**Hand-over note: drone hire firm, camera gimbal**

The customer rents multirotors to inspection crews and wants a three-axis stabilised camera gimbal with a 30x optical zoom and 8 MP. Units change hands every few days, come back knocked and dusty, and get swapped between aircraft in the field by people who have read nothing. We expect 1,000 a year.

**Picture and movement**
- Steady at full zoom; at least 60 degrees across the diagonal at the wide end.
- Looks straight down and 20 degrees above the horizon, keeps level in 40 degree banks, and turns 240 degrees each way, at 150 degrees a second.

**Aircraft**
- Four M3 threaded posts under the belly on 24 x 63 mm, with 12 mm free above their ends.
- It may hang 200 mm below the posts at any camera angle. Landing legs and batteries stand just outside a 170 mm circle.
- Ready to fly, 850 g at most.
- Supply 11 to 25.2 V, 20 W at the peak, plus Ethernet and a control line. A power lead in the wrong socket has already killed one rented unit; that must be impossible.

**Hire use**
- The camera comes off and goes on without tools, and can't be left half fastened and live.
- The coupling holds a downward pull of 62 N.
- No loose cable outside the moving joints.
- The counter needs a set-up port and a removable memory card. Front windows get scratched and must be changed without opening the camera.
- IP40, dry weather, -10 to 40 °C.

Price: a middle-priced professional tool. Cost counts, but a failed hire costs them more.

We assemble in house, with an electronics line and some machine tools; the usual suppliers cover castings, mouldings, printing, sheet metal, turning, milling, grinding, springs, rubber, optics, motors and cable sets.

---

## What the brief turns into

Two loads matter. The 62 N pull runs through the coupling and everything above it. The other is quick movement: I ask each axis to reach 150 deg/s in 0.1 s, or 26 rad/s². Masses are estimates: camera 310 g, yoke group 149 g, arm group 121 g, plug and box 108 g, mount 60 g.

## Choices at the brief's limits

| Choice | Taken | Rejected, and why |
|---|---|---|
| Coupling | Bayonet, 35° twist | 44 mm slide rail: the pod reaches 73 mm from the yaw axis, so sliding it off needs 117 mm, and the legs stand at 85 |
| Camera support | Both sides, 98 mm wide | One side: at ten times its weight, 30 N x 39 / 6 mm puts about 200 N on the inner bearing, against 15 N a side |
| Drive | Direct | Gears: the full-zoom picture is about 60/30 = 2° wide, so 0.5° of backlash moves it by a quarter |
| Yaw wiring | Twisting harness | Slip ring: thirty ways at 1 mm add 30 mm, and 178 becomes 208 mm of hang. Endless turning isn't asked for |

From the top the chain is damped mount, coupling, electronics box, yaw motor, one rear arm, roll motor, two-sided yoke, camera. The arm stays behind the lens. The pitch axis crosses the roll axis, and the barrel's back sweeps 61.0 mm about the crossing. The yaw cup above and the yoke's bar behind both stand at 62 mm, so just under 1 mm stays free.

## A coupling that strangers can use

Three lugs at unequal angles let the pod in one way only. Their uneven spacing puts up to 27 of the 62 N on one of them; with the full 1.5 mm projection as lever, that is 6 x 27 x 1.5 / (5.9 x 1.5²) = 18 MPa. Ramps draw the plug up against an O-ring. A sprung latch drops into a notch, and a side button releases it. A switch keeps the contacts dead until the pod is turned home. It feels only the turn, so a second one in series opens when the latch's nose is 0.4 mm in: a latch that can't drop rests on the plug's rim, 15.1 - 14.3 = 0.8 mm in, and the pod stays dead.

Four silicone balls between two plates are meant to keep out propeller vibration; the pod's natural frequency on them is still to be worked out. They are of 50 Shore A and no softer, since the pod hangs on their domes and feet. Notches in both plates take a safety tie. The airframe's screws are reached through slots in the lower plate.

## Three motors and their bearings

| Axis | Inertia, kg m² | Needed, N m | Rated / peak, N m |
|---|---|---|---|
| Yaw | 0.0012 | 0.031 | 0.08 / 0.15 |
| Roll | 0.0006 | 0.016 | 0.06 / 0.09 |
| Pitch | 0.0004 | 0.010 | 0.06 / 0.09 |

Pitch inertia is that of a 0.31 kg cylinder, 106 long and 35 in radius; the other two are estimates. Peak torque is 1.3 A times 0.115 or 0.07 N m/A. At 180 deg/s the yaw motor's back voltage is 0.115 x 3.14 = 0.36 V of the 9 V, so speed is no limit. A brass trim weight opposite the pitch motor balances the yoke about roll.

The head overhangs the roll joint. At ten times its weight, 45 N about 61 mm ahead of bearings 9 mm apart gives 45 x 70 / 9 = 350 N on the front one, which bears 435 N at rest. Hence 10 mm shafts in roll and yaw, and 8 mm in pitch. A ground spacer between each pair's inner rings takes the nut's clamp force instead of the balls.

One pin can't allow 540 degrees of yaw. A loose ring between the rotor's pin and a fixed tooth gives 548. The encoder reads one turn, so at power-up yaw runs slowly to its stop to learn which turn it is in.

## Thirty wires through three joints

All shafts are hollow. The harness's plug passes lengthwise: with its wires taped alongside it is 4.8 x 1.8 mm, or 5.13 across the corners, and the tightest bore on its way, the sleeve in the idler hub, is 5.7. The yaw twist is spread over 65 mm. At 270° the outermost wire, 1.7 mm off the yaw axis, needs ½(4.71 x 1.7 / 65)² = 0.8% more length, which a loop above the shaft gives.

The aircraft's leads have 6 ways for power, 5 for control and 4 for Ethernet, so the power plug enters no other socket. At 11 V, 20 W is 1.8 A, on a slow 2.5 A fuse. The video processor's 1.2 W crosses its pad into the camera frame at about 5 K: 1.2 x 0.0036 / (5 x 0.000169).

## Pieces, materials and processes at 1,000 a year

| Pieces | Material | Process and what it asks |
|---|---|---|
| Damper plates, bezel | 6061-T6 | Laser-cut: flat outlines; the bezel's screw holes are then countersunk |
| Socket, its cap, button, box halves, yaw cup | 6061-T6 | Milled: rounded inner corners, few set-ups |
| Plug, arm, yoke | 7075-T6 | Milled; the strong alloy serves thin walls and small threads |
| Yaw collar, motor carriers, pitch hubs, front collar, lens ring | 6061-T6 | Turned, then milled or drilled; a carrier's bearing bore and stator post share one axis |
| Bearing spacers | 6061-T6 | Turned and ground; same metal as the posts, so heat leaves the preload alone |
| Shafts | Stainless 420 | Turned, hardened, ground |
| Ring nuts, trim weight | Brass C360 | Turned |
| Stop ring | Brass C260 | Laser-cut |
| Covers, camera frame | 5052-H32 | Laser-cut and bent; the frame's cheeks are bored in line afterwards |
| Barrel shells, rear cap | PC-ABS | Moulded: 1.5 mm walls, drafted screw wells |
| Damper balls, card cover | Silicone | Moulded; the balls round a core |
| Button springs; gasket; boards | Stainless 304; foam; FR4 | Coiled; die-cut; placed and reflowed |

Casting the links would save metal, but their bores, seats and threads would still need milling, and the volume is small for the dies. The barrel is different: large, thin and curved both ways, it earns its moulds.

Motors, bearings, zoom block, window, harness, sockets, contacts and latch switch are bought.

## Building and servicing

Building runs outward from the camera. The harness goes through the idler hub before the zoom block comes, then each hollow piece slips over its free plug. Slit sleeves close round the wires behind the plug; the covers go on near the end, and the mount comes last. The card's rubber cover is pushed into the lid once the controller is in, since the board would catch on its feet. In service, the window comes off with its hand-turned ring, and the mount stays on the aircraft.

## Check against the brief

The changes asked for below aren't in the model yet: it keeps the present pitch stops, yaw bearings and latch fit, and has no tether.

| Target | Verdict |
|---|---|
| 30x, 8 MP | Met by the bought block |
| Steady at full zoom | To be tested |
| 60° wide view | To be tested; the 40 mm opening suits an entrance pupil up to 34 mm behind it |
| Angles | Met in level flight, and in 40° banks when facing ahead: -90 to +25° pitch, ±45° roll, ±270° yaw. Missed when facing sideways in such a bank, since pitch must then make up the 40°. That would take -90 - 40 = -130° to 20 + 40 = +60°, with new stops and a fresh look at harness and clearances; question to the buyer before release: must it also look sideways in steep banks? |
| 150 deg/s | Met: 180 |
| M3 posts, 12 mm above | Met; the balls' studs stand 8.9 mm above the plate |
| 200 mm hang | Met: 178 mm, lens tilted about 60° down |
| 170 mm circle | Met: 73 mm radius |
| 850 g | Met by estimate: 748 g, an eighth over my own 668 g budget |
| 11 to 25.2 V, Ethernet, control | Met: the highest rail is 9 V, stepped down, and each line has its own socket |
| 20 W peak | Met by a limit in the controller: three motors at peak would take 27 W, so it limits their currents together from the start, to what camera and boards leave of the 20 W. The camera's supply gives at most 9 x 0.8 = 7.2 W; quick movement needs only about a fifth of peak torque (0.031 / 0.15), which brings a motor's 9 W down to about 9 x 0.21² = 0.4 W |
| Power lead in a wrong socket | Met: 6 ways against 5 and 4 |
| Tool-free, never half fastened and live | Met without tools. If dirt holds the latch on the rim, the second switch keeps the contacts dead, since it opens at 0.4 of the 0.8 mm; to be tested that the contacts go live only once the latch has dropped. Such a pod can still untwist and fall, though it shows no picture to fly with; it needs a clip-on tether to the mount |
| 62 N | To be tested at the balls; the lugs hold, at 18 MPa of the 500 or so where 7075-T6 yields |
| No loose cable | Met: all run inside shafts, housings and covered channels |
| Set-up port, card | Met: USB-C and microSD in the box |
| Window change | Met: it unscrews by hand |
| IP40 | To be tested with the card's cover shut. The bare 1.5 mm slot would let a 1 mm wire in, so a captive rubber cover, with room for the card's end, laps it by at least 1.6 - 0.75 = 0.85 mm, card in or out. Missed while the cover is left open |
| -10 to 40 °C | To be tested |
| Middle price | Not costed; suppliers' prices are needed before release |

Weak spots still open:
- A sideways blow of 49 N at the roll axis loads the lower yaw bearing to its 435 N (49 x 80 / 9). That is under nine times what hangs there; the ten times asked of roll gives 57 x 80 / 9 = 507 N, a miss. The pair must stand 13 mm apart, not 9 (57 x 84 / 13 = 368 N), and rough landings need a trial.
- The latch has 0.4 mm of play in its notch and 0.2 in its slot, together 2.3° of heading; only the O-ring's friction holds it. That is more than the full-zoom picture, so both must fit closer.
- Only the controller's shared limit on the motors' currents keeps the pod to its 20 W; measure the draw with all three stalled.
- There are no brakes, so the camera hangs limp when off; the hire case must cradle it.
- The harness's twisting life is untested and needs a cycling trial, and its plug must pass a ring gauge before assembly.
- M2x5 and M2x6 screws can be mixed up, so they must be kitted apart, and the rear cap's gate position is unsettled.

design.py (build123d, millimetres) builds the pieces and their assembly, and ends with product, the parts list, where each made piece names the folder of its shop programs. Its other words: bodies: what moves as one, the first standing still; joins: how the copies of a body hold; joints: a tree, each at 0 in the pose drawn; after: joints that move first; holds_by: the pair that keeps a setting, or hand, or load; stops: copies that meet at the end of a range; followers: pushed along until they touch; springs: their two ends; cables: drawn only; order: each copy with the way it comes from, and how far; show: about six seconds of the product at work; stands: false if it is held, hung or bolted down; mounted: what a wall, door or bench holds; pushed: stays until it is moved on; part_of: the larger machine; yearly: how many are made in a year; spec: the ratings, loads, sizes and flows of such a product; drives: what moves each axis; tools: tool points with their payload. Part 1 of 3:

FILE: design.py
"""Three-axis gimbal with a 30x zoom camera, on a damped quick-release mount."""

from math import cos, radians, sin, sqrt, tan

from build123d import *


CUT = Mode.SUBTRACT
HANG = 36.8  # the roll axis above the floor; heights below are above the roll axis, x is behind the yaw axis
LEAD_IN, EDGE_BREAK = 0.3, 0.4
GLUE_GAP = 0.02  # a side, in bonded seats
BEARING_PRESS, PIN_D, PIN_SEAT_D = 0.01, 2.5, 2.48  # a bearing's seat is K7; the hardened ISO 8734 pins are pressed in
JOURNAL_PLAY = 0.01  # journals are g6, so that the inner rings slide
BLIND_THREAD_L = 3.6  # of the M1.6 screws
TAP_DRILL = {1.6: 1.25, 2: 1.6, 2.5: 2.05}
CLEAR = {1.6: 1.8, 2: 2.2, 2.5: 2.7}
SUNK_HEAD = {1.6: 3.2, 2: 4.5}
HEX_KEY = {1.6: 0.9, 2: 1.3, 2.5: 1.5}
COVER_T, COVER_PLAY, COVER_CORNER_R = 1, 0.2, 1.5
LEAD_BUSH, HUB_SLEEVE, SHAFT_LINER = (1.5, 2.5, 3), (6, 8, 5), (6, 7, 20)  # tube in the cable holes: bore, outside, length
LINER_SLIT = 0.1  # a knife cut, which the press in the shaft shuts
CABLE_WAY = (6.5, 4)  # slots in cup, arm and yoke; they pass the motor leads' JST ACH plugs, 5.4 x 1.4, and the harness's plug lengthwise
WAY_TUBE, YAW_SLEEVE_L, YOKE_SLEEVE_L = (3.5, 5.5), 18, 10  # slit silicone tube, pressed oval into these slots round the leads
HARNESS_D, BUS_D, LEAD_WIRES_D = 1.8, 1.4, 1.2  # thirty fine coaxial wires; four wires for two motors; four for one, or the seven of the gyro
HARNESS_PLUG, HARNESS_SOCKET = (11.75, 3, 1.2), (10.5, 2.4, 1.1)  # slim micro-coaxial pair for hinges: length along the harness, width, height
HARNESS_GRIP = 0.06  # the plug's sprung shell is so much narrower than its socket

# Damper plates and balls
PLATE_T = 1.5
PLATE_HALF = (39, 42)
PLATE_FLAT = 22.5  # half of each straight side
PLATE_CORNER_R = 14
LOWER_PLATE_Z, UPPER_PLATE_Z = 112.7, 122.4
BALL_SPAN = (52, 50)
BALL_D, BALL_NECK_D, BALL_SLIT = 12.6, 8, 3
STUD_D, STUD_HEAD_D, STUD_TOP = 4.8, 5.5, 132.8
AIRFRAME_SPAN, AIRFRAME_HOLE_D = (24, 63), 3.2  # four M3 screws into the aircraft
TIE_NOTCH = (4, 5)
WINDOW_HALF, BALL_PAD_R = (33, 28), 11
PLATE_SLOT = (30, 28, 8)  # lightening slots in the lower plate: radius, span in degrees, width
DRIVER_SLOT_W = 6.5  # in the lower plate, under the airframe's screws: it passes their heads and a straight key

# Bayonet socket, its cap and its latch
SOCKET_Z, SOCKET_H, SOCKET_R = 103.05, 11.95, 22.2  # its mouth is 0.05 off the plug's step, so the lugs can't lift further
EAR_SPAN, EAR_R, EAR_Z = 35.4, 2.8, 108
LUG_ANGLES, LUG_SPAN, LUG_W, TWIST = (20, 140, 228), 22, 3, 35  # unequal, so the pod goes in one way only
LUG_Z, LUG_H = 105, 1.5
LUG_GAP, RAMP_W, RAMP_SPAN, RAMP_DROP = 3.5, 3, 7, 0.4  # degrees of slot beyond each end of a lug; the ramp onto its ledge
LUG_ROOT_R, SLOT_CORNER_R = 1.6, 1.2  # the slots' corners are rounded clear of the lugs' roots
PORT_SEAT_R, PORT_BOARD_Z = 19.5, 113
CAP_SCREW_R, CAP_SCREW_ANGLES = 17.5, (62, 166, 305)
CAP_R, CAP_H, CAP_WALL = 14.7, 7.3, 1.1
PORTS = {"power": (15, 6), "control": (105, 5), "Ethernet": (195, 4)}  # JST GH: angle and ways; the power plug is the widest, and enters no other socket
PORT_H, PORT_MOUTH_R = 4.8, 15  # the mouths stand outside the cap, where a finger reaches the plugs' catches
BLOCK_W, BUTTON_Z = 22, 109
BEZEL, BEZEL_T, BEZEL_R, BEZEL_SCREW_X = (18.4, 9.6), 1.2, 2, 7.1
BUTTON, BUTTON_OUT, BUTTON_TRAVEL, BUTTON_FLANGE, BUTTON_CHAMFER = (10, 6), 3, 1.6, (11.2, 1), 0.5
BUTTON_R, BUTTON_PLAY = 1.1, 0.05  # corners; play a side in the pocket and under the shelf
LATCH_W, LATCH_T, LATCH_NOSE_R, LATCH_HOOK_R, LATCH_NOTCH_W = 3, 2, 8.6, 15.1, 3.4  # the finger, and the radii that its nose and its tooth's face stand at
LATCH_TOOTH, LATCH_LAND, LATCH_LEAD = (2, 3.8), 1, 20  # thickness and height; straight land; lead-in, in degrees to the plug's axis
LATCH_SLOT, SHELF_W, SHELF_R = (3.2, 7.2, 7.2), 5, 8.8  # width, height and depth through the wall; the shelf that the finger slides under
SPRING_X, SPRING_D, SPRING_WIRE, SPRING_FITTED, SPRING_FREE, SPRING_COILS = 3.3, 2, 0.25, 5.5, 6.8, 8
LATCH_SWITCH, SWITCH_LEVER, SWITCH_LEVER_DROP, SWITCH_SPARE = (4.5, 3.5, 4.2), (1.5, 0.5, 1.2), 3.3, 0.2  # body; pressed lever, and its middle under the port board; travel left when the button is fully in

# Bayonet plug
PLUG_Z, PLUG_H, LOBE_H, LOBE_R = 96, 6, 5, 3
STEP_R, STEP_H = 19.8, 7
SPIGOT_R, SPIGOT_H, SPIGOT_PLAY, RIM_R = 15.5, 12.5, 0.1, 14.3
CONTACT_Z, CONTACT_SCREW_R, CONTACT_SCREW_ANGLES = 103.5, 11, (150, 330)
CONTACT_WAYS, CONTACT_PITCH = 12, 2  # one row across the axis, so that each pin keeps to an arc of its own
STACK_Y, STACK_PITCH, STACK_WAYS, STACK_SOCKET_H, STACK_PIN = 9, 1.27, (6, 2), 4.4, (0.4, 3)  # header and socket between contact board and controller
PLUG_ROOM_R, PLUG_ROOM_H, PLUG_BORE_R = 19, 4.8, 13
O_RING_R, O_RING_GROOVE = 18.5, (1.3, 0.75)

# Electronics box
BOX, BOX_R, BOX_Z, BOX_HALF_H, BOX_WALL = (56, 59), 5, 83, 6.5, 1.4
BOX_FLOOR, BOX_SCREW_SPAN, BOX_BOSS_R = 1.5, (47, 50), 3
USB_Y, USB_Z, USB_MOUTH, USB_SET_BACK = -7, 90.5, (9.2, 3.6), 0.2  # USB-C receptacle, 8.94 x 3.26; a plug is home before its overmould meets the wall
BOX_SPIGOT, BOX_SPIGOT_SEAT, LID_PILOT_H, SEAM_CHAMFER = (4, 1), (4.1, 1.2), 1, 0.2
CARD_SLOT, CARD_Z, CARD_OUT = (12.2, 1.5), 91.4, 1.7  # microSD, 11 x 1: the slot is in line with its socket, and the seated card stands out to be pinched
CARD_SOCKET, CARD_ROOM, CARD_TAIL = (11.4, 11.95, 1.42), (11.1, 0.85), 9.7  # its body; the card's room in it; from its middle to the seated card's end
CARD_COVER, CARD_COVER_RISE, CARD_COVER_T, CARD_END_ROOM = (26, 15.8, 4.8), 0.8, 1, 0.3  # length, that of its crown, height; its middle above the slot's; skin; room beyond the card's end
CARD_COVER_FEET, CARD_FOOT_W, CARD_FOOT_BAR = ((9.5, 4.6), (-9.5, 3.6)), 3, (1.2, 0.8)  # place and bar length of each: the broad foot stays in the lid, the other pulls out
CONTROLLER_Z, CONTROLLER, CONTROLLER_SPAN = 93.2, (52.8, 55), 24
BOARD_T = 1
LOOP_SLOT_W, LOOP_Z, CLIP, CLIP_WALL = 7, 95.6, (3.6, 2.5, 3.2), 0.2  # the yaw leads rise through the controller, turn over in the plug and end in a clip

# Yaw joint
YAW_R, NECK_R = 22.5, 21.5
COLLAR_Z, COLLAR_SINK = 78, 0.5
COLLAR_SCREW_R, COLLAR_ROOM_R, COLLAR_FLOOR = 20.2, 17.7, 1.5
CUP_Z, CUP_H, CUP_LIP, CUP_FLOOR = 62, 15, 0.6, 1.1
YAW_SEAT_Z = 66  # where the shaft's flange sits
STOP_RING_T, STOP_TAB_R, STOP_TAB_SPAN, STOP_PIN_R, STOP_TOOTH_SPAN = 1.5, 13, 60, 12, 40

# Sizes of the motors along the axis: pitch and its idler, roll, yaw; seat is that of the shaft's flange
# The head overhangs the roll bearings: at ten times its weight the front one takes 350 N, of the 435 N that an F6700 bears at rest.
SMALL = dict(shaft=8, bore=5.8, flange=18, bolts=6.8, seat=0, bearing=(12, 3.5, 13.6, 0.8), bearings=(1.7, 7.7), post=15, stator=28, ring=33, stack=(2.5, 5), leads=11.6,
             room=16, board=12.6, tooth=2.3, magnet=0.9)
MEDIUM = dict(shaft=10, bore=7, flange=20, bolts=8, seat=-2.5, bearing=(15, 4, 16.5, 0.8), bearings=(-0.8, 8.2), post=18, stator=30, ring=35, stack=(2.5, 5), leads=12.3,
              room=17.5, board=13.4, tooth=2.4, magnet=0.8)
LARGE = dict(shaft=10, bore=6.8, flange=20, bolts=8, seat=0, bearing=(15, 4, 16.5, 0.8), bearings=(3.1, 12.1), post=20, stator=35, ring=41, stack=(4.4, 6), leads=12.3,
             board=BOX_Z + COLLAR_SINK - YAW_SEAT_Z, tooth=3, magnet=1.1)
FLANGE_T, FLANGE_SINK, AIR_GAP, END_TURNS, SLOTS, POLES = 1.3, 0.7, 0.3, 1.1, 12, 14
WASHER_T, NUT_H, NUT_D, NUT_SLOT, FINE_PITCH = 0.5, 3, 14, (2, 0.8), 0.5
MAGNET = (15, 12, 2.5)
SPACER_PLAY, SPACER_RELIEF, SPACER_LAND = 0.05, 0.4, 0.65  # of the spacer between a pair's inner rings
SHAFT_SCREW_ANGLES = (45, 135, 225, 315)
ROTOR_RIM, HOUSING_FACE, HOUSING_LEDGE, HOUSING_TOP = 7.5, 8, 10.6, 19.5
HOUSING_R, HOUSING_WALL, PILOT_R = 19, 1.2, 14.3
CARRIER_DISC, CARRIER_FLANGE_T, CARRIER_SCREW_R, CARRIER_SCREW_ANGLES = 9.3, 1.5, 15.7, (50, 180, 310)
JOINT_BOARD_T, JOINT_BOARD_R = 0.8, (8, 17.3)
BOARD_SCREW_R, BOARD_SCREW_ANGLES, BOSS_R = 11.8, (92, 268), 1.8
LEAD_R, LEAD_ANGLE, LEAD_D = 12.2, -32, 2.45  # holes for the phase leads; on the idler side the carrier's holds the stop pin
TRIM_T, PITCH_PIN_L, YAW_PIN_L = 7, 14, 6
TRIM_PLAY = 0.1  # the weight's bore is so much over a stator's: the stop pin places it, and epoxy fills the gap

# Yaw arm
ARM_W, ARM_TOP = 19, 73
ARM_STEP = (23.2, 29.5, 68.7)  # the tongue's end, the lug's end, the face between them
ARM_FRONT = 59
ARM_KNEE_Z, ARM_SLOPE, ARM_BEND_R, ARM_BLEND_R = 32, 36, 6, 3.2  # outer face: where it leans forward, and by what angle
ARM_INNER = ((34, 62), (59, 33.5))
ARM_SCREW_X, ARM_SCREW_Y = 26.3, 6
ARM_COVER_RUN, ARM_RECESS, ARM_COVER_SCREW = 45, 1.3, (40, 6.2)
ARM_CHANNEL = (7, 5)  # width and depth: only what the leads need, since the arm carries the head in torsion
YAW_WAY_Z, YAW_SLEEVE_X, LINER_U = 65.2, 19, 1  # the cable slot, and where its sleeve and the shaft's liner begin
ROLL_LUG = (5.5, 4, 20, 2.4)  # length, width, underside, height

# Yoke
PITCH_X, YOKE_HALF_W, YOKE_H = -17, 49, 19.2
YOKE_BEND_X, YOKE_SLOPE, YOKE_BEND_R = 8, 16, 3
YOKE_INNER_BEND_X, YOKE_BAR_X, YOKE_CORNER_R, YOKE_BLEND_R = 15, 46.5, 9.5, 6
YOKE_COVER_RUN, YOKE_ROOM_DEPTH = 45.2, 7.6
PILLAR, COVER_SCREW = (-7, 13), (21, 5.7)  # the cover's screws, from the pitch axis
COVER_REST = (34, 7.4)  # pads under the cover's tail, from the bend
ROLL_WAY_X, YOKE_SLEEVE_Y = 49.3, 18  # cable slots
BAR_PAD, BAR_PAD_R = (45, 16), 7.5  # the bar is thicker behind the camera, under the roll shaft's flange: its face and half width
ROLL_GROOVE, ROTOR_POCKET = (45.9, 15), (13.7, 50, 5, 4)  # floor and half length; radius, half span, width and depth

# Barrel
BARREL = ((-47.5, 33.2), (-12, 36.8), (25, 32.7))  # an arc through these (x, radius)
SHELL_WALL, ROOT_R, FRONT_SPIGOT, REAR_SPIGOT = 1.5, 0.4, (1.5, 31.9), (2.5, 30.8)
CAP_PLAY, RIB_ANGLES, HUB_PLAY = 0.25, (30, 90, 150, 210, 270, 330), 0.25  # six small ribs centre the rear cap
SCALLOP, SCALLOP_CROWN_R = ((-26, 36.8), (4, 34.6), (23, 34.1)), 62  # its middle line (x, z), and its radius across
REAR_SHOULDER, REAR_CROWN, REAR_EDGE_R, REAR_SEAM = (36.5, 29.8), 42.5, 4, 0.3
HUB_BORE_D = 7.8
HUB_R, HUB_BACK, HUB_PILOT_D, HUB_PILOT_PLAY, HUB_SCREW_R, HUB_SCREW_ANGLES = 20, 3, 10, 0.03, 12, (90, 180, 270)
PITCH_RANGE, OVER_TRAVEL, STOP_SLOT = (-90, 25), 4, (3, 2.4)
FRONT_COLLAR = ((33.6, 0), (33.6, 2.8), (32.7, 4.2), (32.4, 5.5))  # (radius, length ahead of the shells)
LENS_RING = ((32.3, 0), (31.4, 3.3), (30.1, 8.1), (29.7, 8.4), (28.5, 10.5), (27.9, 10.5), (20, 8.8))
RIB_COUNT, RIB_CUTTER_D, RIB_DEPTH = 160, 1, 0.25
RING_THREAD_D, RING_THREAD_PITCH, RING_THREAD_L, RING_RELIEF = 58, 0.75, 4.5, 1.5  # an M58 filter thread
GLASS_D, GLASS_T, GLASS_Z, GLASS_SEAT_H = 43, 1.5, 6.2, 0.8
GASKET = (42, 36, 1.5)

# Camera
CAMERA_W, CAMERA_X, LENS_D, LENS_NOSE, CAMERA_FACE_SPAN, CAMERA_THREAD_L = 42, (-49, 24), 41, 9.2, 34, 6
FRAME_T, FRAME_BEND_R, FRAME_X, FRAME_CHEEK_TOP, FRAME_REAR_X, FRAME_TAIL_W = 2.5, 3, (-33, -4), 16, 27, 36
FRAME_FACING = 0.3  # milled off each cheek after bending
FRAME_CHEEK_R, FRAME_BACK_R, FRAME_EAR_W = 12, 3, 7
FRAME_WINDOWS = ((-18, 0, 12, 34), (6, 0, 16, 10))  # in the tray: middle and size
FRAME_BACK_WINDOWS = ((0, 12, 20, 6), (-12.5, 0, 6, 18), (12.5, 0, 6, 18))  # round the thermal pad
CAMERA_SCREWS = [(x, y) for x in (-28, -8) for y in (-13, 13)]
SHELL_SCREW_X, WELL_R, WELL_L = (-28, -8), 3.3, 17
REAR_SCREW_Y, VIDEO_BOARD, VIDEO_SPAN, SPACER_L = 23, 38, 30, 5
IMU_X, IMU_BOARD, IMU_SPAN = 7, (14, 24), 18
PROCESSOR, THERMAL_PAD_T = (13, 1.4), 4.5

# Sockets on the boards: the middle of the mouth (x, y) and the way it faces
JOINT_SOCKETS = {"in": (15.4, -0.6, 0), "out": (-11.6, 0, 0), "motor": (7.4, -9.4, 45)}
CONTROLLER_SOCKETS = {"camera": (-6.5, 22.5, 0), "arm bus": (5.5, 21.4, 180), "yaw bus": (19, 16.5, 0)}
VIDEO_SOCKETS = {"harness": (-17, 8.5, 180), "lens": (0, 18, 90), "imu": (0, -18, 270)}  # the harness's is on the back, clear of the rear cap's bosses
IMU_SOCKET = (6, 0, 0)
WIRE_HEIGHT, POWER_WIRE_HEIGHT, COAX_HEIGHT = 1.5, 0.9, 1.3  # above the board, in JST SH, JST ACH and micro-coaxial plugs

ROLL_SEAT_X = ARM_FRONT - HOUSING_FACE
PITCH_SEAT_Y = YOKE_HALF_W - HOUSING_TOP
ARM_REAR = ROLL_SEAT_X + HOUSING_TOP
ROOM_R = HOUSING_R - HOUSING_WALL
COVER_U = HOUSING_TOP - COVER_T
FRAME_HALF_W = PITCH_SEAT_Y - HUB_BACK
SPRING_FOOT = -BEZEL_T - BUTTON_FLANGE[1] - BUTTON_TRAVEL
FRAME_Z = -CAMERA_W / 2 - FRAME_T
CHEEK_T = FRAME_T - FRAME_FACING
LATCH_UNDER = PLUG_Z + SPIGOT_H + 0.2 - BUTTON_Z
SHELF_Z = BUTTON_Z + LATCH_UNDER + LATCH_T + BUTTON_PLAY
CARD_SOCKET_X = BOX[0] / 2 + CARD_OUT - CARD_TAIL
LOOP_R = 3 * HARNESS_D
CLIP_Y = 3 * LOOP_R
HARNESS_TAIL_Y = (HARNESS_PLUG[1] + HARNESS_D) / 2
ROLL = Plane((ROLL_SEAT_X, 0, 0), x_dir=(0, 0, 1), z_dir=(1, 0, 0)).location
PITCH = Plane((PITCH_X, -PITCH_SEAT_Y, 0), x_dir=(1, 0, 0), z_dir=(0, -1, 0)).location
IDLER = Plane((PITCH_X, PITCH_SEAT_Y, 0), x_dir=(1, 0, 0), z_dir=(0, 1, 0)).location
LATCH = Plane((0, -SOCKET_R, 0), x_dir=(1, 0, 0), z_dir=(0, -1, 0)).location


def level(z):
    return Plane.XY.offset(z)


def polar(radius, *angles):
    return [(radius * cos(radians(a)), radius * sin(radians(a))) for a in angles]


def corners(span_x, span_y=None):
    return [(i * span_x / 2, j * (span_y or span_x) / 2) for i, j in ((1, 1), (-1, 1), (-1, -1), (1, -1))]


def pair(x, y):
    return [(x, y), (x, -y)]


def near(shapes, *points):
    return [min(shapes, key=lambda s: s.distance_to(p)) for p in points]


def section(points):
    """Half section of a turned piece, from (radius, z)."""
    with BuildSketch(Plane.XZ) as sketch:
        Polygon(*points, align=None)
    return sketch.sketch


def ring_section(inner_d, outer_d, z0, z1):
    return section([(inner_d / 2, z0), (outer_d / 2, z0), (outer_d / 2, z1), (inner_d / 2, z1)])


def arc_slot(radius, start, end, width):
    with BuildSketch() as sketch:
        SlotArc(Edge.make_three_point_arc(*polar(radius, start, (start + end) / 2, end)), width)
    return sketch.sketch


def round_roots(sketch, radius, blend):
    """Rounds the corners that lie on a circle about the origin."""
    fillet([v for v in sketch.vertices() if abs(Vector(v).length - radius) < 0.01], blend)


def cable_way(plane, start, end, inset=0.0):
    """A slot along the plane's normal, long along its x."""
    with BuildSketch(plane.offset(start)) as sketch:
        SlotOverall(CABLE_WAY[0] - 2 * inset, CABLE_WAY[1] - 2 * inset)
    return Solid.extrude(sketch.sketch.face(), plane.z_dir * (end - start))


def sector(inner_r, outer_r, middle, span):
    with BuildSketch() as sketch:
        Circle(outer_r)
        Circle(inner_r, mode=CUT)
        Polygon((0, 0), *polar(2 * outer_r, middle - span / 2, middle, middle + span / 2), align=None, mode=Mode.INTERSECT)
    return sketch.sketch


def boss_room(radius, boss_at, angles, blend=1.6):
    """A round pocket that leaves screw bosses standing on its wall, blended to it by the cutter's radius."""
    inner, outer = radius - blend, BOSS_R + blend
    x = sqrt(inner**2 - outer**2)
    x = x if x > boss_at else (x**2 + boss_at**2) / (2 * boss_at)
    y = sqrt(inner**2 - x**2)
    with BuildSketch() as boss:
        flank = [(boss_at, BOSS_R), (x, BOSS_R), (x, y), (2 * x, 2 * y)] if x > boss_at else [(x, y), (2 * x, 2 * y)]
        Polygon((boss_at, 0), *[(u, -v) for u, v in flank], *flank[::-1], align=None)
        with Locations(*pair(x, y)):
            Circle(blend, mode=CUT)
        with Locations((boss_at, 0)):
            Circle(BOSS_R)
    with BuildSketch() as sketch:
        Circle(radius)
        with Locations(*[Rot(0, 0, a) for a in angles]):
            add(boss.sketch, mode=CUT)
    return sketch.sketch


def keyhole(radius, width, length, blend):
    """A disc with a straight limb along x, blended to it."""
    y = width / 2 + blend
    x = sqrt((radius + blend) ** 2 - y**2)
    with BuildSketch() as sketch:
        Polygon((0, 0), (x, -y), (x, y), align=None)
        with Locations(*pair(x, y)):
            Circle(blend, mode=CUT)
        Circle(radius)
        Rectangle(length, width, align=(Align.MIN, Align.CENTER))
    return sketch.sketch


def holes(points, d, z0, z1, on=Location()):
    add([on * Solid.make_cylinder(d / 2, abs(z1 - z0), Plane((x, y, min(z0, z1)))) for x, y in points], mode=CUT)


def tapped(points, d, mouth, depth, on=Location()):
    """Blind threads: depth is signed along z, and the tap drill runs on half a diameter further."""
    holes(points, d, mouth, mouth + depth, on)
    holes(points, TAP_DRILL[d], mouth, mouth + depth * (1 + d / 2 / abs(depth)), on)


def countersinks(points, d, head, mouth, way, on=Location()):
    """90 degree cones from head down to d; way is 1 where the metal lies above the mouth."""
    add([on * Solid.make_cone(head / 2, d / 2, (head - d) / 2, Plane((x, y, mouth), z_dir=(0, 0, way))) for x, y in points], mode=CUT)


def sunk_holes(points, d, mouth, end, on=Location()):
    """Clearance holes with a countersink at the mouth."""
    holes(points, CLEAR[d], mouth, end, on)
    countersinks(points, CLEAR[d], SUNK_HEAD[d], mouth, 1 if end > mouth else -1, on)


def lead_in(d, mouth, way, on=Location()):
    countersinks([(0, 0)], d, d + 2 * LEAD_IN, mouth, way, on)


# ---------------------------------------------------------------- mount

CONTACT_SCREWS = polar(CONTACT_SCREW_R, *CONTACT_SCREW_ANGLES)


def plate_outline():
    """Both damper plates: an octagon with a slit eye for each ball and two notches for the installer's safety tie."""
    half_x, half_y = PLATE_HALF
    with BuildSketch() as sketch:
        quarter = [(half_x, PLATE_FLAT), (PLATE_FLAT, half_y)]
        half = quarter + [(-x, y) for x, y in quarter[::-1]]
        Polygon(*half, *[(-x, -y) for x, y in half], align=None)
        fillet(sketch.vertices(), PLATE_CORNER_R)
        with Locations(*pair(0, half_y)):
            RectangleRounded(TIE_NOTCH[0], 2 * TIE_NOTCH[1], 1, mode=CUT)
        for turn, eye in zip((45, 135, 225, 315), corners(*BALL_SPAN)):
            with Locations(Pos(*eye) * Rot(0, 0, turn)):
                Circle(BALL_NECK_D / 2, mode=CUT)
                Rectangle(BALL_D, BALL_SLIT, align=(Align.MIN, Align.CENTER), mode=CUT)
    return sketch.sketch


def make_upper_plate():
    with BuildSketch() as window:
        RectangleRounded(2 * WINDOW_HALF[0], 2 * WINDOW_HALF[1], 3)
        with Locations(*corners(*BALL_SPAN)):
            Circle(BALL_PAD_R, mode=CUT)
        fillet(window.vertices(), 3)
    with BuildPart() as plate:
        extrude(plate_outline(), PLATE_T)
        extrude(window.sketch, PLATE_T, mode=CUT)
        holes(corners(*AIRFRAME_SPAN), AIRFRAME_HOLE_D, 0, PLATE_T)
    return plate.part


def socket_outline(play=0.0):
    with BuildSketch() as sketch:
        Circle(SOCKET_R + play)
        Rectangle(BLOCK_W + 2 * play, SOCKET_R + play, align=(Align.CENTER, Align.MAX))
        fillet(sketch.vertices().group_by(Axis.Y)[1], 1.6)
    return sketch.sketch


def make_lower_plate():
    with BuildPart() as plate:
        extrude(plate_outline(), PLATE_T)
        extrude(socket_outline(0.2), PLATE_T, mode=CUT)
        holes(corners(EAR_SPAN), CLEAR[2.5], 0, PLATE_T)
        for middle in (0, 180):
            extrude(arc_slot(PLATE_SLOT[0], middle - PLATE_SLOT[1] / 2, middle + PLATE_SLOT[1] / 2, PLATE_SLOT[2]), PLATE_T, mode=CUT)
        with BuildSketch():
            with Locations(*pair(0, AIRFRAME_SPAN[1] / 2)):
                SlotCenterToCenter(AIRFRAME_SPAN[0], DRIVER_SLOT_W)
        extrude(amount=PLATE_T, mode=CUT)
    return plate.part


def damper_section(hollow):
    """Outside of the ball with its foot, necks, dome and pull stud; or the room inside it."""
    r, neck, stud = BALL_D / 2, BALL_NECK_D / 2, STUD_D / 2
    upper, top = UPPER_PLATE_Z - LOWER_PLATE_Z, STUD_TOP - LOWER_PLATE_Z
    with BuildSketch(Plane.XZ) as sketch:
        with BuildLine():
            if hollow:
                Polyline((3.4, 7.8), (2.6, upper), (2.4, upper + 1.2), (0, upper + 1.2), (0, -2), (2.8, -2), (2.8, 1.5), (3.6, 2.8))
                ThreePointArc((3.6, 2.8), (4.2, 5.2), (3.4, 7.8))
            else:
                Polyline((5.2, 8.4), (5.8, upper), (neck, upper), (neck, upper + PLATE_T), (r, upper + PLATE_T), (r, upper + PLATE_T + 0.6))
                ThreePointArc((r, upper + PLATE_T + 0.6), (4.5, upper + PLATE_T + 1.5), (stud, upper + PLATE_T + 1.9))
                Polyline((stud, upper + PLATE_T + 1.9), (stud, top - 0.9), (STUD_HEAD_D / 2, top - 0.9), (STUD_HEAD_D / 2, top), (0, top),
                         (0, -2), (r, -2), (r, 0), (neck, 0), (neck, PLATE_T), (5, PLATE_T))
                ThreePointArc((5, PLATE_T), (r, 5.2), (5.2, 8.4))
        make_face()
    return sketch.sketch


def make_damper():
    """Silicone of 50 Shore A and no softer: the pod hangs on its dome and its foot."""
    with BuildPart() as damper:
        revolve(damper_section(False), Axis.Z)
        revolve(damper_section(True), Axis.Z, mode=CUT)
    return damper.part


def lobed(radius, lobe_r):
    """A disc with four lobes for screws, on the diagonals."""
    with BuildSketch() as sketch:
        with PolarLocations(0, 4, 45):
            add(keyhole(radius, 2 * lobe_r, EAR_SPAN / sqrt(2), 1.6))
        with Locations(*corners(EAR_SPAN)):
            Circle(lobe_r)
    return sketch.sketch


def ramp_ends(angle):
    """Foot and top of the ramp that leads the lug of this angle from its entry gap onto its ledge."""
    foot = angle - TWIST + LUG_SPAN / 2 + LUG_GAP
    return [Vector(*place) for place in polar(SPIGOT_R + SPIGOT_PLAY, foot, foot + RAMP_SPAN)]


def ramp(angle):
    foot, top = ramp_ends(angle)
    back = foot - (top - foot) / 4
    with BuildPart() as part:
        for end, z in ((foot, -RAMP_DROP), (top, 0)):
            with BuildSketch(level(LUG_Z - SOCKET_Z + z)):
                SlotCenterPoint((back + end) / 2, end, RAMP_W)
        loft(ruled=True)
    return part.part


def lug_slots(turn, play):
    """The socket's bore with a slot for each lug, from where it enters on by so many degrees."""
    bore_r = SPIGOT_R + SPIGOT_PLAY
    with BuildSketch() as sketch:
        Circle(bore_r)
        for angle in LUG_ANGLES:
            entry = angle - TWIST - LUG_SPAN / 2 - LUG_GAP
            add(arc_slot(bore_r, entry, entry + LUG_SPAN + 2 * LUG_GAP + turn, LUG_W + 2 * play))
        round_roots(sketch, bore_r, SLOT_CORNER_R)
    return sketch.sketch


def latch_shelf():
    """It takes the plug's push on the latch right over the tooth, so that the button can't cock."""
    bore_r = SPIGOT_R + SPIGOT_PLAY
    with BuildSketch() as room:
        Circle(bore_r)
        with Locations((0, -SHELF_R)):
            RectangleRounded(SHELF_W, PORT_SEAT_R, 2, align=(Align.CENTER, Align.MAX), mode=CUT)
        fillet(near(room.vertices(), (-SHELF_W / 2, -bore_r), (SHELF_W / 2, -bore_r)), 1.6)
    with BuildSketch() as shelf:
        add(sector(SHELF_R - 1, PORT_SEAT_R, 270, 35))
        add(room.sketch, mode=CUT)
    return shelf.sketch


def port_width(ways):
    """Of the window for a JST GH socket."""
    return 1.25 * ways + 4.4


def port_ways():
    """The straight ways of the three JST GH plugs, through the cap's wall and the socket's rim."""
    with BuildSketch() as sketch:
        for angle, ways in PORTS.values():
            Rectangle(SOCKET_R + 1, port_width(ways), rotation=angle, align=(Align.MIN, Align.CENTER))
    return sketch.sketch


def make_socket():
    bore_r, seat, latch = SPIGOT_R + SPIGOT_PLAY, PORT_BOARD_Z - SOCKET_Z, Pos(0, 0, BUTTON_Z - SOCKET_Z) * LATCH
    pocket, ramps = BEZEL_T + BUTTON_FLANGE[1] + BUTTON_TRAVEL, [ramp(angle) for angle in LUG_ANGLES]
    with BuildPart() as socket:
        extrude(socket_outline(), SOCKET_H)
        extrude(level(EAR_Z - SOCKET_Z) * lobed(SOCKET_R, EAR_R), LOWER_PLATE_Z - EAR_Z)
        extrude(lug_slots(0, 0.3), SOCKET_H, mode=CUT)  # the entry gaps
        extrude(level(LUG_Z - SOCKET_Z) * lug_slots(TWIST, 0.2), SOCKET_H, mode=CUT)  # the ledges that the lugs turn onto
        holes([(0, 0)], 2 * PORT_SEAT_R, seat, SOCKET_H)
        extrude(level(seat + BOARD_T) * port_ways(), PORT_H, mode=CUT)  # notches, level with the port board
        lead_in(2 * bore_r, 0, 1)
        extrude(level(SHELF_Z - SOCKET_Z) * latch_shelf(), PORT_BOARD_Z - SHELF_Z)
        add(ramps, mode=CUT)  # they draw the plug up against its O-ring
        with BuildSketch(Plane(latch)):
            RectangleRounded(BEZEL[0] + 0.3, BEZEL[1] + 0.3, BEZEL_R + 0.15)
        extrude(amount=-BEZEL_T, mode=CUT)
        with BuildSketch(Plane(latch)):
            RectangleRounded(BUTTON_FLANGE[0] + 4 * BUTTON_PLAY, BUTTON[1] + 2 * BUTTON_PLAY, BUTTON_R)
        extrude(amount=-pocket, mode=CUT)
        with BuildSketch(Plane(latch)):
            with Locations((0, LATCH_UNDER - LATCH_TOOTH[1] - 0.2)):
                RectangleRounded(*LATCH_SLOT[:2], BUTTON_R, align=(Align.CENTER, Align.MIN))
        extrude(amount=-LATCH_SLOT[2], mode=CUT)
        tapped([(-BEZEL_SCREW_X, 0), (BEZEL_SCREW_X, 0)], 1.6, -BEZEL_T, -BLIND_THREAD_L, latch)
        tapped(polar(CAP_SCREW_R, *CAP_SCREW_ANGLES), 1.6, seat, -BLIND_THREAD_L)
        holes(corners(EAR_SPAN), 2.5, 0, SOCKET_H)
    return socket.part


def make_socket_cap():
    with BuildPart() as cap:
        revolve(section([(CAP_R - CAP_WALL, 0), (PORT_SEAT_R - 0.1, 0), (PORT_SEAT_R - 0.1, COVER_T), (CAP_R, COVER_T), (CAP_R, CAP_H - LEAD_IN),
                         (CAP_R - LEAD_IN, CAP_H), (0, CAP_H), (0, CAP_H - CAP_WALL), (CAP_R - CAP_WALL, CAP_H - CAP_WALL)]), Axis.Z)
        extrude(port_ways(), PORT_H, mode=CUT)
        holes(polar(CAP_SCREW_R, *CAP_SCREW_ANGLES), CLEAR[1.6], 0, COVER_T)
    return cap.part


def make_bezel():
    with BuildPart() as bezel:
        with BuildSketch():
            RectangleRounded(*BEZEL, BEZEL_R)
            RectangleRounded(BUTTON[0] + 0.3, BUTTON[1] + 0.3, 1.2, mode=CUT)
        extrude(amount=BEZEL_T)
        sunk_holes([(-BEZEL_SCREW_X, 0), (BEZEL_SCREW_X, 0)], 1.6, BEZEL_T, 0)
    return bezel.part


def latch_outline():
    """Side view (y, z) of the finger that reaches over the plug's rim: its nose, and its tooth with lead-in and land."""
    back, nose, hook = -BEZEL_T - BUTTON_FLANGE[1], LATCH_NOSE_R - SOCKET_R, LATCH_HOOK_R - SOCKET_R
    top, land, low = LATCH_UNDER + LATCH_T, LATCH_UNDER - LATCH_LAND, LATCH_UNDER - LATCH_TOOTH[1]
    heel, toe = hook - LATCH_TOOTH[0], hook - (land - low) * tan(radians(LATCH_LEAD))
    return [(top, back), (top, nose), (LATCH_UNDER, nose), (LATCH_UNDER, heel), (low, heel), (low, toe), (land, hook), (LATCH_UNDER, hook), (LATCH_UNDER, back)]


def make_button():
    back = -BEZEL_T - BUTTON_FLANGE[1]
    with BuildPart() as button:
        with BuildSketch(Plane.YZ):
            Polygon(*latch_outline(), align=None)
        extrude(amount=LATCH_W / 2, both=True)
        with BuildSketch():  # the tooth's end is rounded like the slot that it goes in by
            with Locations((0, LATCH_UNDER - LATCH_TOOTH[1])):
                RectangleRounded(LATCH_W, 2 * LATCH_SLOT[1], BUTTON_R, align=(Align.CENTER, Align.MIN))
        extrude(amount=-SOCKET_R, mode=Mode.INTERSECT)
        with BuildSketch(level(-BEZEL_T)):
            RectangleRounded(*BUTTON, BUTTON_R)
        extrude(amount=BEZEL_T + BUTTON_OUT)
        chamfer(button.faces().sort_by(Axis.Z)[-1].edges(), BUTTON_CHAMFER)
        with BuildSketch(level(back)):
            RectangleRounded(BUTTON_FLANGE[0], BUTTON[1], BUTTON_R)
        extrude(amount=BUTTON_FLANGE[1])
        holes([(-SPRING_X, 0), (SPRING_X, 0)], SPRING_D + 0.2, back, back - BUTTON_TRAVEL + SPRING_FITTED)
    return button.part


def make_button_spring():
    with BuildPart() as spring:
        revolve(ring_section(SPRING_D - 2 * SPRING_WIRE, SPRING_D, 0, SPRING_FITTED), Axis.Z)
    return spring.part


def make_plug():
    seat = CONTACT_Z - PLUG_Z
    with BuildSketch() as lugs:
        Circle(SPIGOT_R)
        for angle in LUG_ANGLES:
            add(arc_slot(SPIGOT_R - 0.4, angle - LUG_SPAN / 2, angle + LUG_SPAN / 2, LUG_W + 0.8))
        round_roots(lugs, SPIGOT_R, LUG_ROOT_R)
        Circle(RIM_R + 0.5, mode=CUT)
    with BuildPart() as plug:
        revolve(section([(0, 0), (SOCKET_R, 0), (SOCKET_R, PLUG_H - EDGE_BREAK), (SOCKET_R - EDGE_BREAK, PLUG_H), (STEP_R, PLUG_H), (STEP_R, STEP_H),
                         (SPIGOT_R, STEP_H), (SPIGOT_R, SPIGOT_H - LEAD_IN), (SPIGOT_R - LEAD_IN, SPIGOT_H), (RIM_R + LEAD_IN, SPIGOT_H),
                         (RIM_R, SPIGOT_H - LEAD_IN), (RIM_R, seat), (0, seat)]), Axis.Z)
        extrude(lobed(SOCKET_R, LOBE_R), LOBE_H)
        extrude(level(LUG_Z - PLUG_Z) * lugs.sketch, LUG_H)
        revolve(ring_section(2 * O_RING_R - O_RING_GROOVE[0], 2 * O_RING_R + O_RING_GROOVE[0], STEP_H - O_RING_GROOVE[1], STEP_H), Axis.Z, mode=CUT)
        holes([(0, 0)], 2 * PLUG_ROOM_R, 0, PLUG_ROOM_H)
        lead_in(2 * PLUG_ROOM_R, 0, 1)
        extrude(boss_room(PLUG_BORE_R, CONTACT_SCREW_R, CONTACT_SCREW_ANGLES), seat, mode=CUT)
        with BuildSketch(level(SPIGOT_H)):  # the latch drops into this notch
            with Locations((0, -SPIGOT_R)):
                Rectangle(LATCH_NOTCH_W, 4)
        extrude(amount=-LATCH_TOOTH[1], mode=CUT)
        holes(corners(EAR_SPAN), 2, 0, LOBE_H)
        holes(CONTACT_SCREWS, 1.6, 0, seat)
    return plug.part


# ---------------------------------------------------------------- electronics box

def box_room():
    with BuildSketch() as sketch:
        Rectangle(BOX[0] - 2 * BOX_WALL, BOX[1] - 2 * BOX_WALL)
        with Locations(*corners(BOX_SCREW_SPAN[0] + 4, BOX_SCREW_SPAN[1] + 4)):
            RectangleRounded(2 * BOX_BOSS_R + 4, 2 * BOX_BOSS_R + 4, BOX_BOSS_R, mode=CUT)
        fillet([v for v in sketch.vertices() if abs(v.X) > BOX[0] / 2 - BOX_WALL - 0.01 or abs(v.Y) > BOX[1] / 2 - BOX_WALL - 0.01], 2.2)
    return sketch.sketch


def usb_window(z):
    with BuildSketch(Plane.YZ.offset(-BOX[0] / 2)) as sketch:
        with Locations((USB_Y, USB_Z - z)):
            RectangleRounded(*USB_MOUTH, 1)
    return sketch.sketch

def make_box_base():
    with BuildPart() as base:
        with BuildSketch():
            RectangleRounded(*BOX, BOX_R)
        extrude(amount=BOX_HALF_H)
        chamfer(base.faces().sort_by(Axis.Z)[0].edges(), LEAD_IN)
        chamfer(base.faces().sort_by(Axis.Z)[-1].edges(), SEAM_CHAMFER)
        extrude(level(BOX_FLOOR) * box_room(), BOX_HALF_H, mode=CUT)
        extrude(usb_window(BOX_Z), BOX_WALL + 1, mode=CUT)
        holes([(0, 0)], 2 * YAW_R + 0.06, 0, COLLAR_SINK)
        holes([(0, 0)], 2 * COLLAR_ROOM_R, 0, BOX_FLOOR)
        holes(polar(COLLAR_SCREW_R, *SHAFT_SCREW_ANGLES), CLEAR[2], 0, BOX_FLOOR)
        holes(corners(*BOX_SCREW_SPAN), 2, 0, BOX_HALF_H)
        holes(corners(*BOX_SCREW_SPAN), BOX_SPIGOT_SEAT[0], BOX_HALF_H - BOX_SPIGOT_SEAT[1], BOX_HALF_H)
    return base.part


def make_box_lid():
    ceiling, seam = BOX_HALF_H - BOX_FLOOR, BOX_Z + BOX_HALF_H
    with BuildPart() as lid:
        with BuildSketch():
            RectangleRounded(*BOX, BOX_R)
        extrude(amount=BOX_HALF_H)
        chamfer(lid.faces().sort_by(Axis.Z)[-1].edges(), LEAD_IN)
        chamfer(lid.faces().sort_by(Axis.Z)[0].edges(), SEAM_CHAMFER)
        extrude(box_room(), ceiling, mode=CUT)
        with BuildSketch(level(BOX_HALF_H)):  # pilot for the plug
            Circle(PLUG_ROOM_R - 0.03)
        extrude(amount=LID_PILOT_H)
        with BuildSketch():  # spigots that locate the base
            with Locations(*corners(*BOX_SCREW_SPAN)):
                Circle(BOX_SPIGOT[0] / 2)
        extrude(amount=-BOX_SPIGOT[1])
        with BuildSketch(level(ceiling)):
            with Locations(*corners(CONTROLLER_SPAN)):
                Circle(2.2)
        extrude(amount=CONTROLLER_Z - seam - ceiling)
        extrude(usb_window(seam), BOX_WALL + 1, mode=CUT)
        with BuildSketch(Plane.YZ.offset(BOX[0] / 2)):
            with Locations((0, CARD_Z - seam)):
                SlotOverall(*CARD_SLOT)
            with Locations(*[(y, CARD_Z - seam) for y, _ in CARD_COVER_FEET]):
                SlotOverall(CARD_FOOT_W, CARD_SLOT[1])
        extrude(amount=-2 * BOX_WALL, mode=CUT)
        holes([(0, 0)], 2 * PLUG_BORE_R, 0, BOX_HALF_H + LID_PILOT_H)
        holes(corners(CONTROLLER_SPAN), 2, 0, BOX_HALF_H + LID_PILOT_H)
        sunk_holes(corners(EAR_SPAN), 2, ceiling, BOX_HALF_H)
        sunk_holes(corners(*BOX_SCREW_SPAN), 2, BOX_HALF_H, -BOX_SPIGOT[1])
    return lid.part


def make_card_cover():
    """Closes the card's slot from outside, with a pocket for the end of a seated card; its feet snap through the lid's wall."""
    length, crown, height = CARD_COVER
    with BuildPart() as rubber:
        for span, thickness in ((length, CARD_COVER_T), (crown, CARD_OUT + CARD_END_ROOM + CARD_COVER_T)):
            with BuildSketch():
                with Locations((0, CARD_COVER_RISE)):
                    RectangleRounded(span, height, 1.5)
            extrude(amount=thickness)
        with BuildSketch():
            SlotOverall(*CARD_SLOT)
        extrude(amount=CARD_OUT + CARD_END_ROOM, mode=CUT)
        for y, bar in CARD_COVER_FEET:
            with BuildSketch():
                with Locations((y, 0)):
                    SlotOverall(CARD_FOOT_W, CARD_SLOT[1])
            extrude(amount=-BOX_WALL)
            with BuildSketch(level(-BOX_WALL)):
                with Locations((y, 0)):
                    SlotOverall(bar, CARD_FOOT_BAR[0])
            extrude(amount=-CARD_FOOT_BAR[1])
    return rubber.part


# ---------------------------------------------------------------- pieces of all three motors

def shaft_end(joint):
    return joint["bearings"][1] + joint["bearing"][1] + WASHER_T + NUT_H


def shaft_profile(joint):
    r, bore, flange, boss, end = joint["shaft"] / 2, joint["bore"] / 2, joint["flange"] / 2 - 0.015, joint["bearings"][0], shaft_end(joint)
    seat, top, journal, thread = joint["seat"], joint["seat"] + FLANGE_T, r - JOURNAL_PLAY / 2, end - NUT_H - 0.3
    return [(bore + 0.6, seat), (flange - 0.2, seat), (flange, seat + 0.2), (flange, top), (r + 0.6, top), (r + 0.6, boss), (journal, boss), (journal, thread), (r, thread),
            (r, end - 0.4), (r - 0.4, end), (bore + LEAD_IN, end), (bore, end - LEAD_IN), (bore, seat + 0.6)]


def hollow_shaft(joint):
    with BuildPart() as shaft:
        revolve(section(shaft_profile(joint)), Axis.Z)
        sunk_holes(polar(joint["bolts"], *SHAFT_SCREW_ANGLES), 1.6, joint["seat"] + FLANGE_T, joint["seat"])
    return shaft.part


def make_yaw_shaft():
    return hollow_shaft(LARGE)


def make_roll_shaft():
    return hollow_shaft(MEDIUM)


def make_shaft():
    return hollow_shaft(SMALL)


def spacer_profile(joint):
    """Its ends bear on the inner rings only; its rim keeps it near the middle of the post until the shaft comes."""
    bore, rim = (joint["shaft"] + SPACER_PLAY) / 2, joint["bearing"][0] / 2 - LEAD_IN
    land, length = joint["shaft"] / 2 + SPACER_LAND, joint["bearings"][1] - joint["bearings"][0] - joint["bearing"][1]
    return [(bore, 0), (land, 0), (land, SPACER_RELIEF), (rim, SPACER_RELIEF), (rim, length - SPACER_RELIEF), (land, length - SPACER_RELIEF), (land, length), (bore, length)]


def bearing_spacer(joint):
    """The nut is tightened on it, and not on the balls. It is ground to suit its post and bearings, 0.004 shorter than the gap at no play, which is the preload."""
    with BuildPart() as spacer:
        revolve(section(spacer_profile(joint)), Axis.Z)
    return spacer.part


def make_long_bearing_spacer():
    return bearing_spacer(LARGE)


def make_short_bearing_spacer():
    return bearing_spacer(SMALL)


def nut_profile(joint):
    r, seat = joint["shaft"] / 2, MAGNET[1] / 2 - GLUE_GAP
    return [(r, 0), (NUT_D / 2, 0), (NUT_D / 2, NUT_H - MAGNET[2]), (seat, NUT_H - MAGNET[2]), (seat, NUT_H - 0.2), (seat - 0.2, NUT_H), (r, NUT_H)]


def ring_nut(joint):
    """Clamps the inner rings and their spacer to the shaft's shoulder with 0.6 N m, and carries the encoder's magnet; a socket drives it by two slots."""
    with BuildPart() as nut:
        revolve(section(nut_profile(joint)), Axis.Z)
        with BuildSketch(level(NUT_H)):
            Rectangle(NUT_D, NUT_SLOT[0])
        extrude(amount=-NUT_SLOT[1], mode=CUT)
    return nut.part


def make_yaw_nut():
    return ring_nut(LARGE)


def make_nut():
    return ring_nut(SMALL)


def plain_ring(inner_d, outer_d, height):
    with BuildPart() as ring:
        revolve(ring_section(inner_d, outer_d, 0, height), Axis.Z)
    return ring.part


def make_shaft_liner():
    """Slit, so that it goes round the leads after their plugs have passed the bare shaft."""
    bore, outside, length = SHAFT_LINER
    with BuildPart() as liner:
        with BuildSketch():
            Circle(outside / 2)
            Circle(bore / 2, mode=CUT)
            Rectangle(outside, LINER_SLIT, align=(Align.MAX, Align.CENTER), mode=CUT)
        extrude(amount=length)
    return liner.part


def way_sleeve(length):
    with BuildPart() as sleeve:
        add(cable_way(Plane.XY, 0, length, -0.05))
        add(cable_way(Plane.XY, 0, length, (WAY_TUBE[1] - WAY_TUBE[0]) / 2), mode=CUT)
    return sleeve.part


def inner_ring(joint):
    bore, (outside, width) = joint["shaft"], joint["bearing"][:2]
    with BuildPart() as ring:
        revolve(ring_section(bore, bore + 1.3, 0, width), Axis.Z)
        revolve(ring_section(bore + 1.3, outside - 0.9, width / 2 - 0.6, width / 2 + 0.6), Axis.Z)
    return ring.part


def outer_ring(joint):
    outside, width, flange, flange_t = joint["bearing"]
    with BuildPart() as ring:
        revolve(ring_section(outside - 1.3, outside, 0, width), Axis.Z)
        revolve(ring_section(outside, flange, 0, flange_t), Axis.Z)
        revolve(ring_section(joint["shaft"], outside - 0.84, width / 2 - 0.63, width / 2 + 0.63), Axis.Z, mode=CUT)
    return ring.part


def shim(joint):
    """Between nut and inner ring: it keeps the nut off the outer ring."""
    return plain_ring(joint["shaft"] + 0.05, joint["shaft"] + 2, WASHER_T)


def stator(joint):
    """Twelve wound teeth on a ring of laminations."""
    inner, outer, height = joint["post"] / 2, joint["stator"] / 2, joint["stack"][1]
    root, tip = inner + 1.9, outer - 1.1
    with BuildPart() as part:
        with BuildSketch():
            Circle(inner + 1.3)
            with PolarLocations(0, SLOTS):
                Rectangle(outer - 0.4, joint["tooth"], align=(Align.MIN, Align.CENTER))
                add(sector(outer - 0.8, outer, 0, 0.8 * 360 / SLOTS))
            Circle(inner, mode=CUT)
        extrude(amount=height)
        with BuildSketch(Plane.YZ.offset(root), mode=Mode.PRIVATE) as coil:
            with Locations((0, height / 2)):
                RectangleRounded(1.8 * root * tan(radians(180 / SLOTS)), height + 2 * END_TURNS, 1.2)
        with PolarLocations(0, SLOTS):
            add(Solid.extrude(coil.face().moved(Plane.YZ.offset(root).location), (tip - root, 0, 0)))
    return part.part


def magnet_ring(joint):
    """Fourteen magnets in a steel ring; each covers 0.7 of the pole pitch."""
    inner = joint["stator"] / 2 + AIR_GAP
    with BuildPart() as part:
        with BuildSketch():
            Circle(joint["ring"] / 2)
            Circle(inner + joint["magnet"], mode=CUT)
            with PolarLocations(0, POLES):
                add(sector(inner, inner + joint["magnet"] + 0.1, 0, 0.7 * 360 / POLES))
        extrude(amount=joint["stack"][1])
    return part.part


def post_profile(joint, shoulder):
    """The stator's post from its free end up to the face at shoulder: outside only, as (radius, z)."""
    start, r, stack_top = joint["bearings"][0] + joint["bearing"][3], joint["post"] / 2 - GLUE_GAP, sum(joint["stack"])
    return [(r - 0.2, start), (r, start + 0.2), (r, stack_top), (r + 1, stack_top), (r + 1, shoulder)]


def upper_bearing_seat(joint):
    return joint["bearings"][1] + joint["bearing"][1] - joint["bearing"][3]


def carrier_profile(joint, top):
    bore, start = (joint["bearing"][0] - BEARING_PRESS) / 2, joint["bearings"][0] + joint["bearing"][3]
    pilot, flange = PILOT_R - 0.02, ROOM_R - 0.15
    return [(bore, start + 0.2), (bore + 0.2, start), *post_profile(joint, CARRIER_DISC), (pilot - 0.2, CARRIER_DISC), (pilot, CARRIER_DISC + 0.2),
            (pilot, HOUSING_LEDGE), (flange, HOUSING_LEDGE), (flange, top), (bore, top)]


def stator_carrier(joint):
    """Holds stator, bearings and board of the roll or pitch motor, or the idler's bearing, trim weight and stop pin; its pillars carry the cover."""
    top, seat = HOUSING_LEDGE + CARRIER_FLANGE_T, upper_bearing_seat(joint)
    with BuildPart() as carrier:
        revolve(section(carrier_profile(joint, top)), Axis.Z)
        holes([(0, 0)], joint["room"], seat, top)
        with BuildSketch(level(top)):
            with Locations(*polar(BOARD_SCREW_R, *BOARD_SCREW_ANGLES)):
                Circle(BOSS_R)
        extrude(amount=joint["board"] - top)
        with BuildSketch(level(top)):
            with Locations(*pair(*PILLAR)):
                Circle(BOSS_R)
        extrude(amount=COVER_U - top)
        lead_in(joint["bearing"][0] - BEARING_PRESS, seat, -1)
        tapped(pair(*PILLAR), 1.6, COVER_U, -BLIND_THREAD_L)
        holes(polar(BOARD_SCREW_R, *BOARD_SCREW_ANGLES), 1.6, CARRIER_DISC, joint["board"])
        sunk_holes(polar(CARRIER_SCREW_R, *CARRIER_SCREW_ANGLES), 1.6, top, HOUSING_LEDGE)
        holes(polar(joint["leads"], LEAD_ANGLE), PIN_SEAT_D, CARRIER_DISC, top)
        countersinks(polar(joint["leads"], LEAD_ANGLE), PIN_SEAT_D, SUNK_HEAD[1.6], top, -1)
    return carrier.part


def make_roll_carrier():
    return stator_carrier(MEDIUM)


def make_carrier():
    return stator_carrier(SMALL)


def trim_profile():
    bore, rim, step = (SMALL["post"] + TRIM_PLAY) / 2, SMALL["stator"] / 2, TRIM_T - CARRIER_DISC + sum(SMALL["stack"]) - LEAD_IN
    return [(rim, 0), (rim, TRIM_T - LEAD_IN), (rim - LEAD_IN, TRIM_T), (bore + 1.3, TRIM_T), (bore + 1.3, step), (bore + LEAD_IN, step), (bore, step - LEAD_IN), (bore, 0)]


def make_trim_weight():
    """Sits on the idler's post in the stator's place: it balances the pitch motor about the roll axis, and backs the stop pin close to the hub."""
    with BuildPart() as weight:
        revolve(section(trim_profile()), Axis.Z)
        holes(polar(SMALL["leads"], LEAD_ANGLE), PIN_SEAT_D, 0, TRIM_T)
    return weight.part


def pillar_notches():
    with BuildSketch() as sketch:
        for x, y in pair(*PILLAR):
            SlotCenterPoint((1.2 * x, 1.2 * y), (x, y), 2 * BOSS_R + 0.8)
    return sketch.sketch


# ---------------------------------------------------------------- yaw joint

def collar_profile():
    """The post runs on past the bearing's flange, for the stop tooth."""
    bore, under, top = (LARGE["bearing"][0] - BEARING_PRESS) / 2, COLLAR_Z - YAW_SEAT_Z, BOX_Z + COLLAR_SINK - YAW_SEAT_Z
    start, post = LARGE["bearings"][0] + LARGE["bearing"][3], post_profile(LARGE, COLLAR_Z - YAW_SEAT_Z)
    inner, low = LARGE["bearing"][2] / 2 + 0.3, FLANGE_T + 0.3
    return [(bore, start + 0.2), (bore + 0.2, start), (inner, start), (inner, low), (post[1][0], low), *post[2:],
            (YAW_R - LEAD_IN, under), (YAW_R, under + LEAD_IN), (YAW_R, top), (bore, top)]


def make_yaw_collar():
    under, top, seat = COLLAR_Z - YAW_SEAT_Z, BOX_Z + COLLAR_SINK - YAW_SEAT_Z, upper_bearing_seat(LARGE)
    start = LARGE["bearings"][0] + LARGE["bearing"][3]
    with BuildPart() as collar:
        revolve(section(collar_profile()), Axis.Z)
        with BuildSketch():  # all of the post's end is cut away but the stop tooth
            Circle(LARGE["post"])
            add(sector(LARGE["shaft"] / 2, LARGE["post"] - 1, 180, STOP_TOOTH_SPAN), mode=CUT)
        extrude(amount=start, mode=CUT)
        extrude(level(seat) * boss_room(COLLAR_ROOM_R, BOARD_SCREW_R, BOARD_SCREW_ANGLES), top, mode=CUT)
        for middle in (0, 180):  # lightening pockets
            extrude(level(under + COLLAR_FLOOR) * arc_slot(13.6, middle - 55, middle + 55, 7.4), top, mode=CUT)
        lead_in(LARGE["bearing"][0] - BEARING_PRESS, seat, -1)
        holes(polar(COLLAR_SCREW_R, *SHAFT_SCREW_ANGLES), 2, under, top)
        holes(polar(BOARD_SCREW_R, *BOARD_SCREW_ANGLES), 1.6, under, top)
        holes(polar(LARGE["leads"], LEAD_ANGLE), LEAD_D, under, top)
    return collar.part


def make_yaw_cup():
    seat, ring_z, ring_r = YAW_SEAT_Z - CUP_Z, YAW_SEAT_Z + LARGE["stack"][0] - CUP_Z, LARGE["ring"] / 2 + GLUE_GAP
    tongue, lug, step = ARM_STEP
    with BuildSketch() as boss:
        add(keyhole(LARGE["flange"] / 2 + 1, 4.4, STOP_PIN_R + 1, 2.1), rotation=180)
        with Locations((-STOP_PIN_R - 1, 0)):
            Circle(2.2)
    with BuildPart() as cup:
        revolve(section([(0, 0), (YAW_R, 0), (YAW_R, CUP_H - 0.2), (YAW_R - 0.2, CUP_H), (NECK_R, CUP_H), (NECK_R, CUP_H + CUP_LIP), (0, CUP_H + CUP_LIP)]), Axis.Z)
        extrude(keyhole(YAW_R, ARM_W, lug, 2.1), ARM_TOP - CUP_Z)
        with BuildSketch():
            with Locations((tongue, 0)):
                Rectangle(lug, 2 * ARM_W, align=(Align.MIN, Align.CENTER))
        extrude(amount=step - CUP_Z, mode=CUT)
        chamfer(cup.faces().sort_by(Axis.Z)[0].edges(), LEAD_IN)
        holes([(0, 0)], 2 * ring_r, ring_z, CUP_H + CUP_LIP)
        holes([(0, 0)], LARGE["ring"] - 1, CUP_FLOOR, ring_z)
        lead_in(2 * ring_r, CUP_H + CUP_LIP, -1)
        extrude(boss.sketch, seat + FLANGE_SINK)
        holes([(0, 0)], LARGE["flange"], seat, seat + FLANGE_SINK)
        with BuildSketch(level(CUP_FLOOR)):  # cable way under the shaft's flange
            SlotCenterPoint((6, 0), (0, 0), LARGE["bore"])
        extrude(amount=seat, mode=CUT)
        holes(polar(LARGE["bolts"], *SHAFT_SCREW_ANGLES), 1.6, 0, seat)
        holes([(-STOP_PIN_R, 0)], PIN_SEAT_D, 0, seat + FLANGE_SINK)
        add(Pos(0, 0, YAW_WAY_Z - CUP_Z) * cable_way(Plane.YZ, YAW_R - 4, tongue), mode=CUT)
        holes(pair(ARM_SCREW_X, ARM_SCREW_Y), 2, step - CUP_Z, ARM_TOP - CUP_Z)
    return cup.part


def make_stop_ring():
    """Turns loosely on the yaw shaft: the cup's pin takes its tab round to the collar's tooth, which gives over 540 degrees in all."""
    with BuildPart() as ring:
        with BuildSketch():
            Circle(LARGE["bearing"][2] / 2 - 0.2)
            add(sector(LARGE["shaft"] / 2, STOP_TAB_R, 0, STOP_TAB_SPAN))
            Circle(LARGE["shaft"] / 2 + 0.75, mode=CUT)
        extrude(amount=STOP_RING_T)
    return ring.part


# ---------------------------------------------------------------- arm and yoke

ARM_LID = dict(knee=ARM_KNEE_Z, slope=ARM_SLOPE, radius=ARM_BEND_R, run=ARM_COVER_RUN, width=ARM_W - 2 * HOUSING_WALL, depth=ARM_RECESS,
               floor=HOUSING_TOP - ARM_RECESS, blend=ARM_BLEND_R + HOUSING_WALL)
YOKE_LID = dict(knee=YOKE_BEND_X - PITCH_X, slope=YOKE_SLOPE, radius=YOKE_BEND_R, run=YOKE_COVER_RUN, width=YOKE_H - 2 * HOUSING_WALL, depth=YOKE_ROOM_DEPTH,
                floor=HOUSING_LEDGE, blend=YOKE_BLEND_R + HOUSING_WALL)


def slope_of(lid):
    """The link's outer face beyond the bend, in the joint's frame."""
    return Pos(lid["knee"], 0, HOUSING_TOP) * Rot(0, lid["slope"], 0)
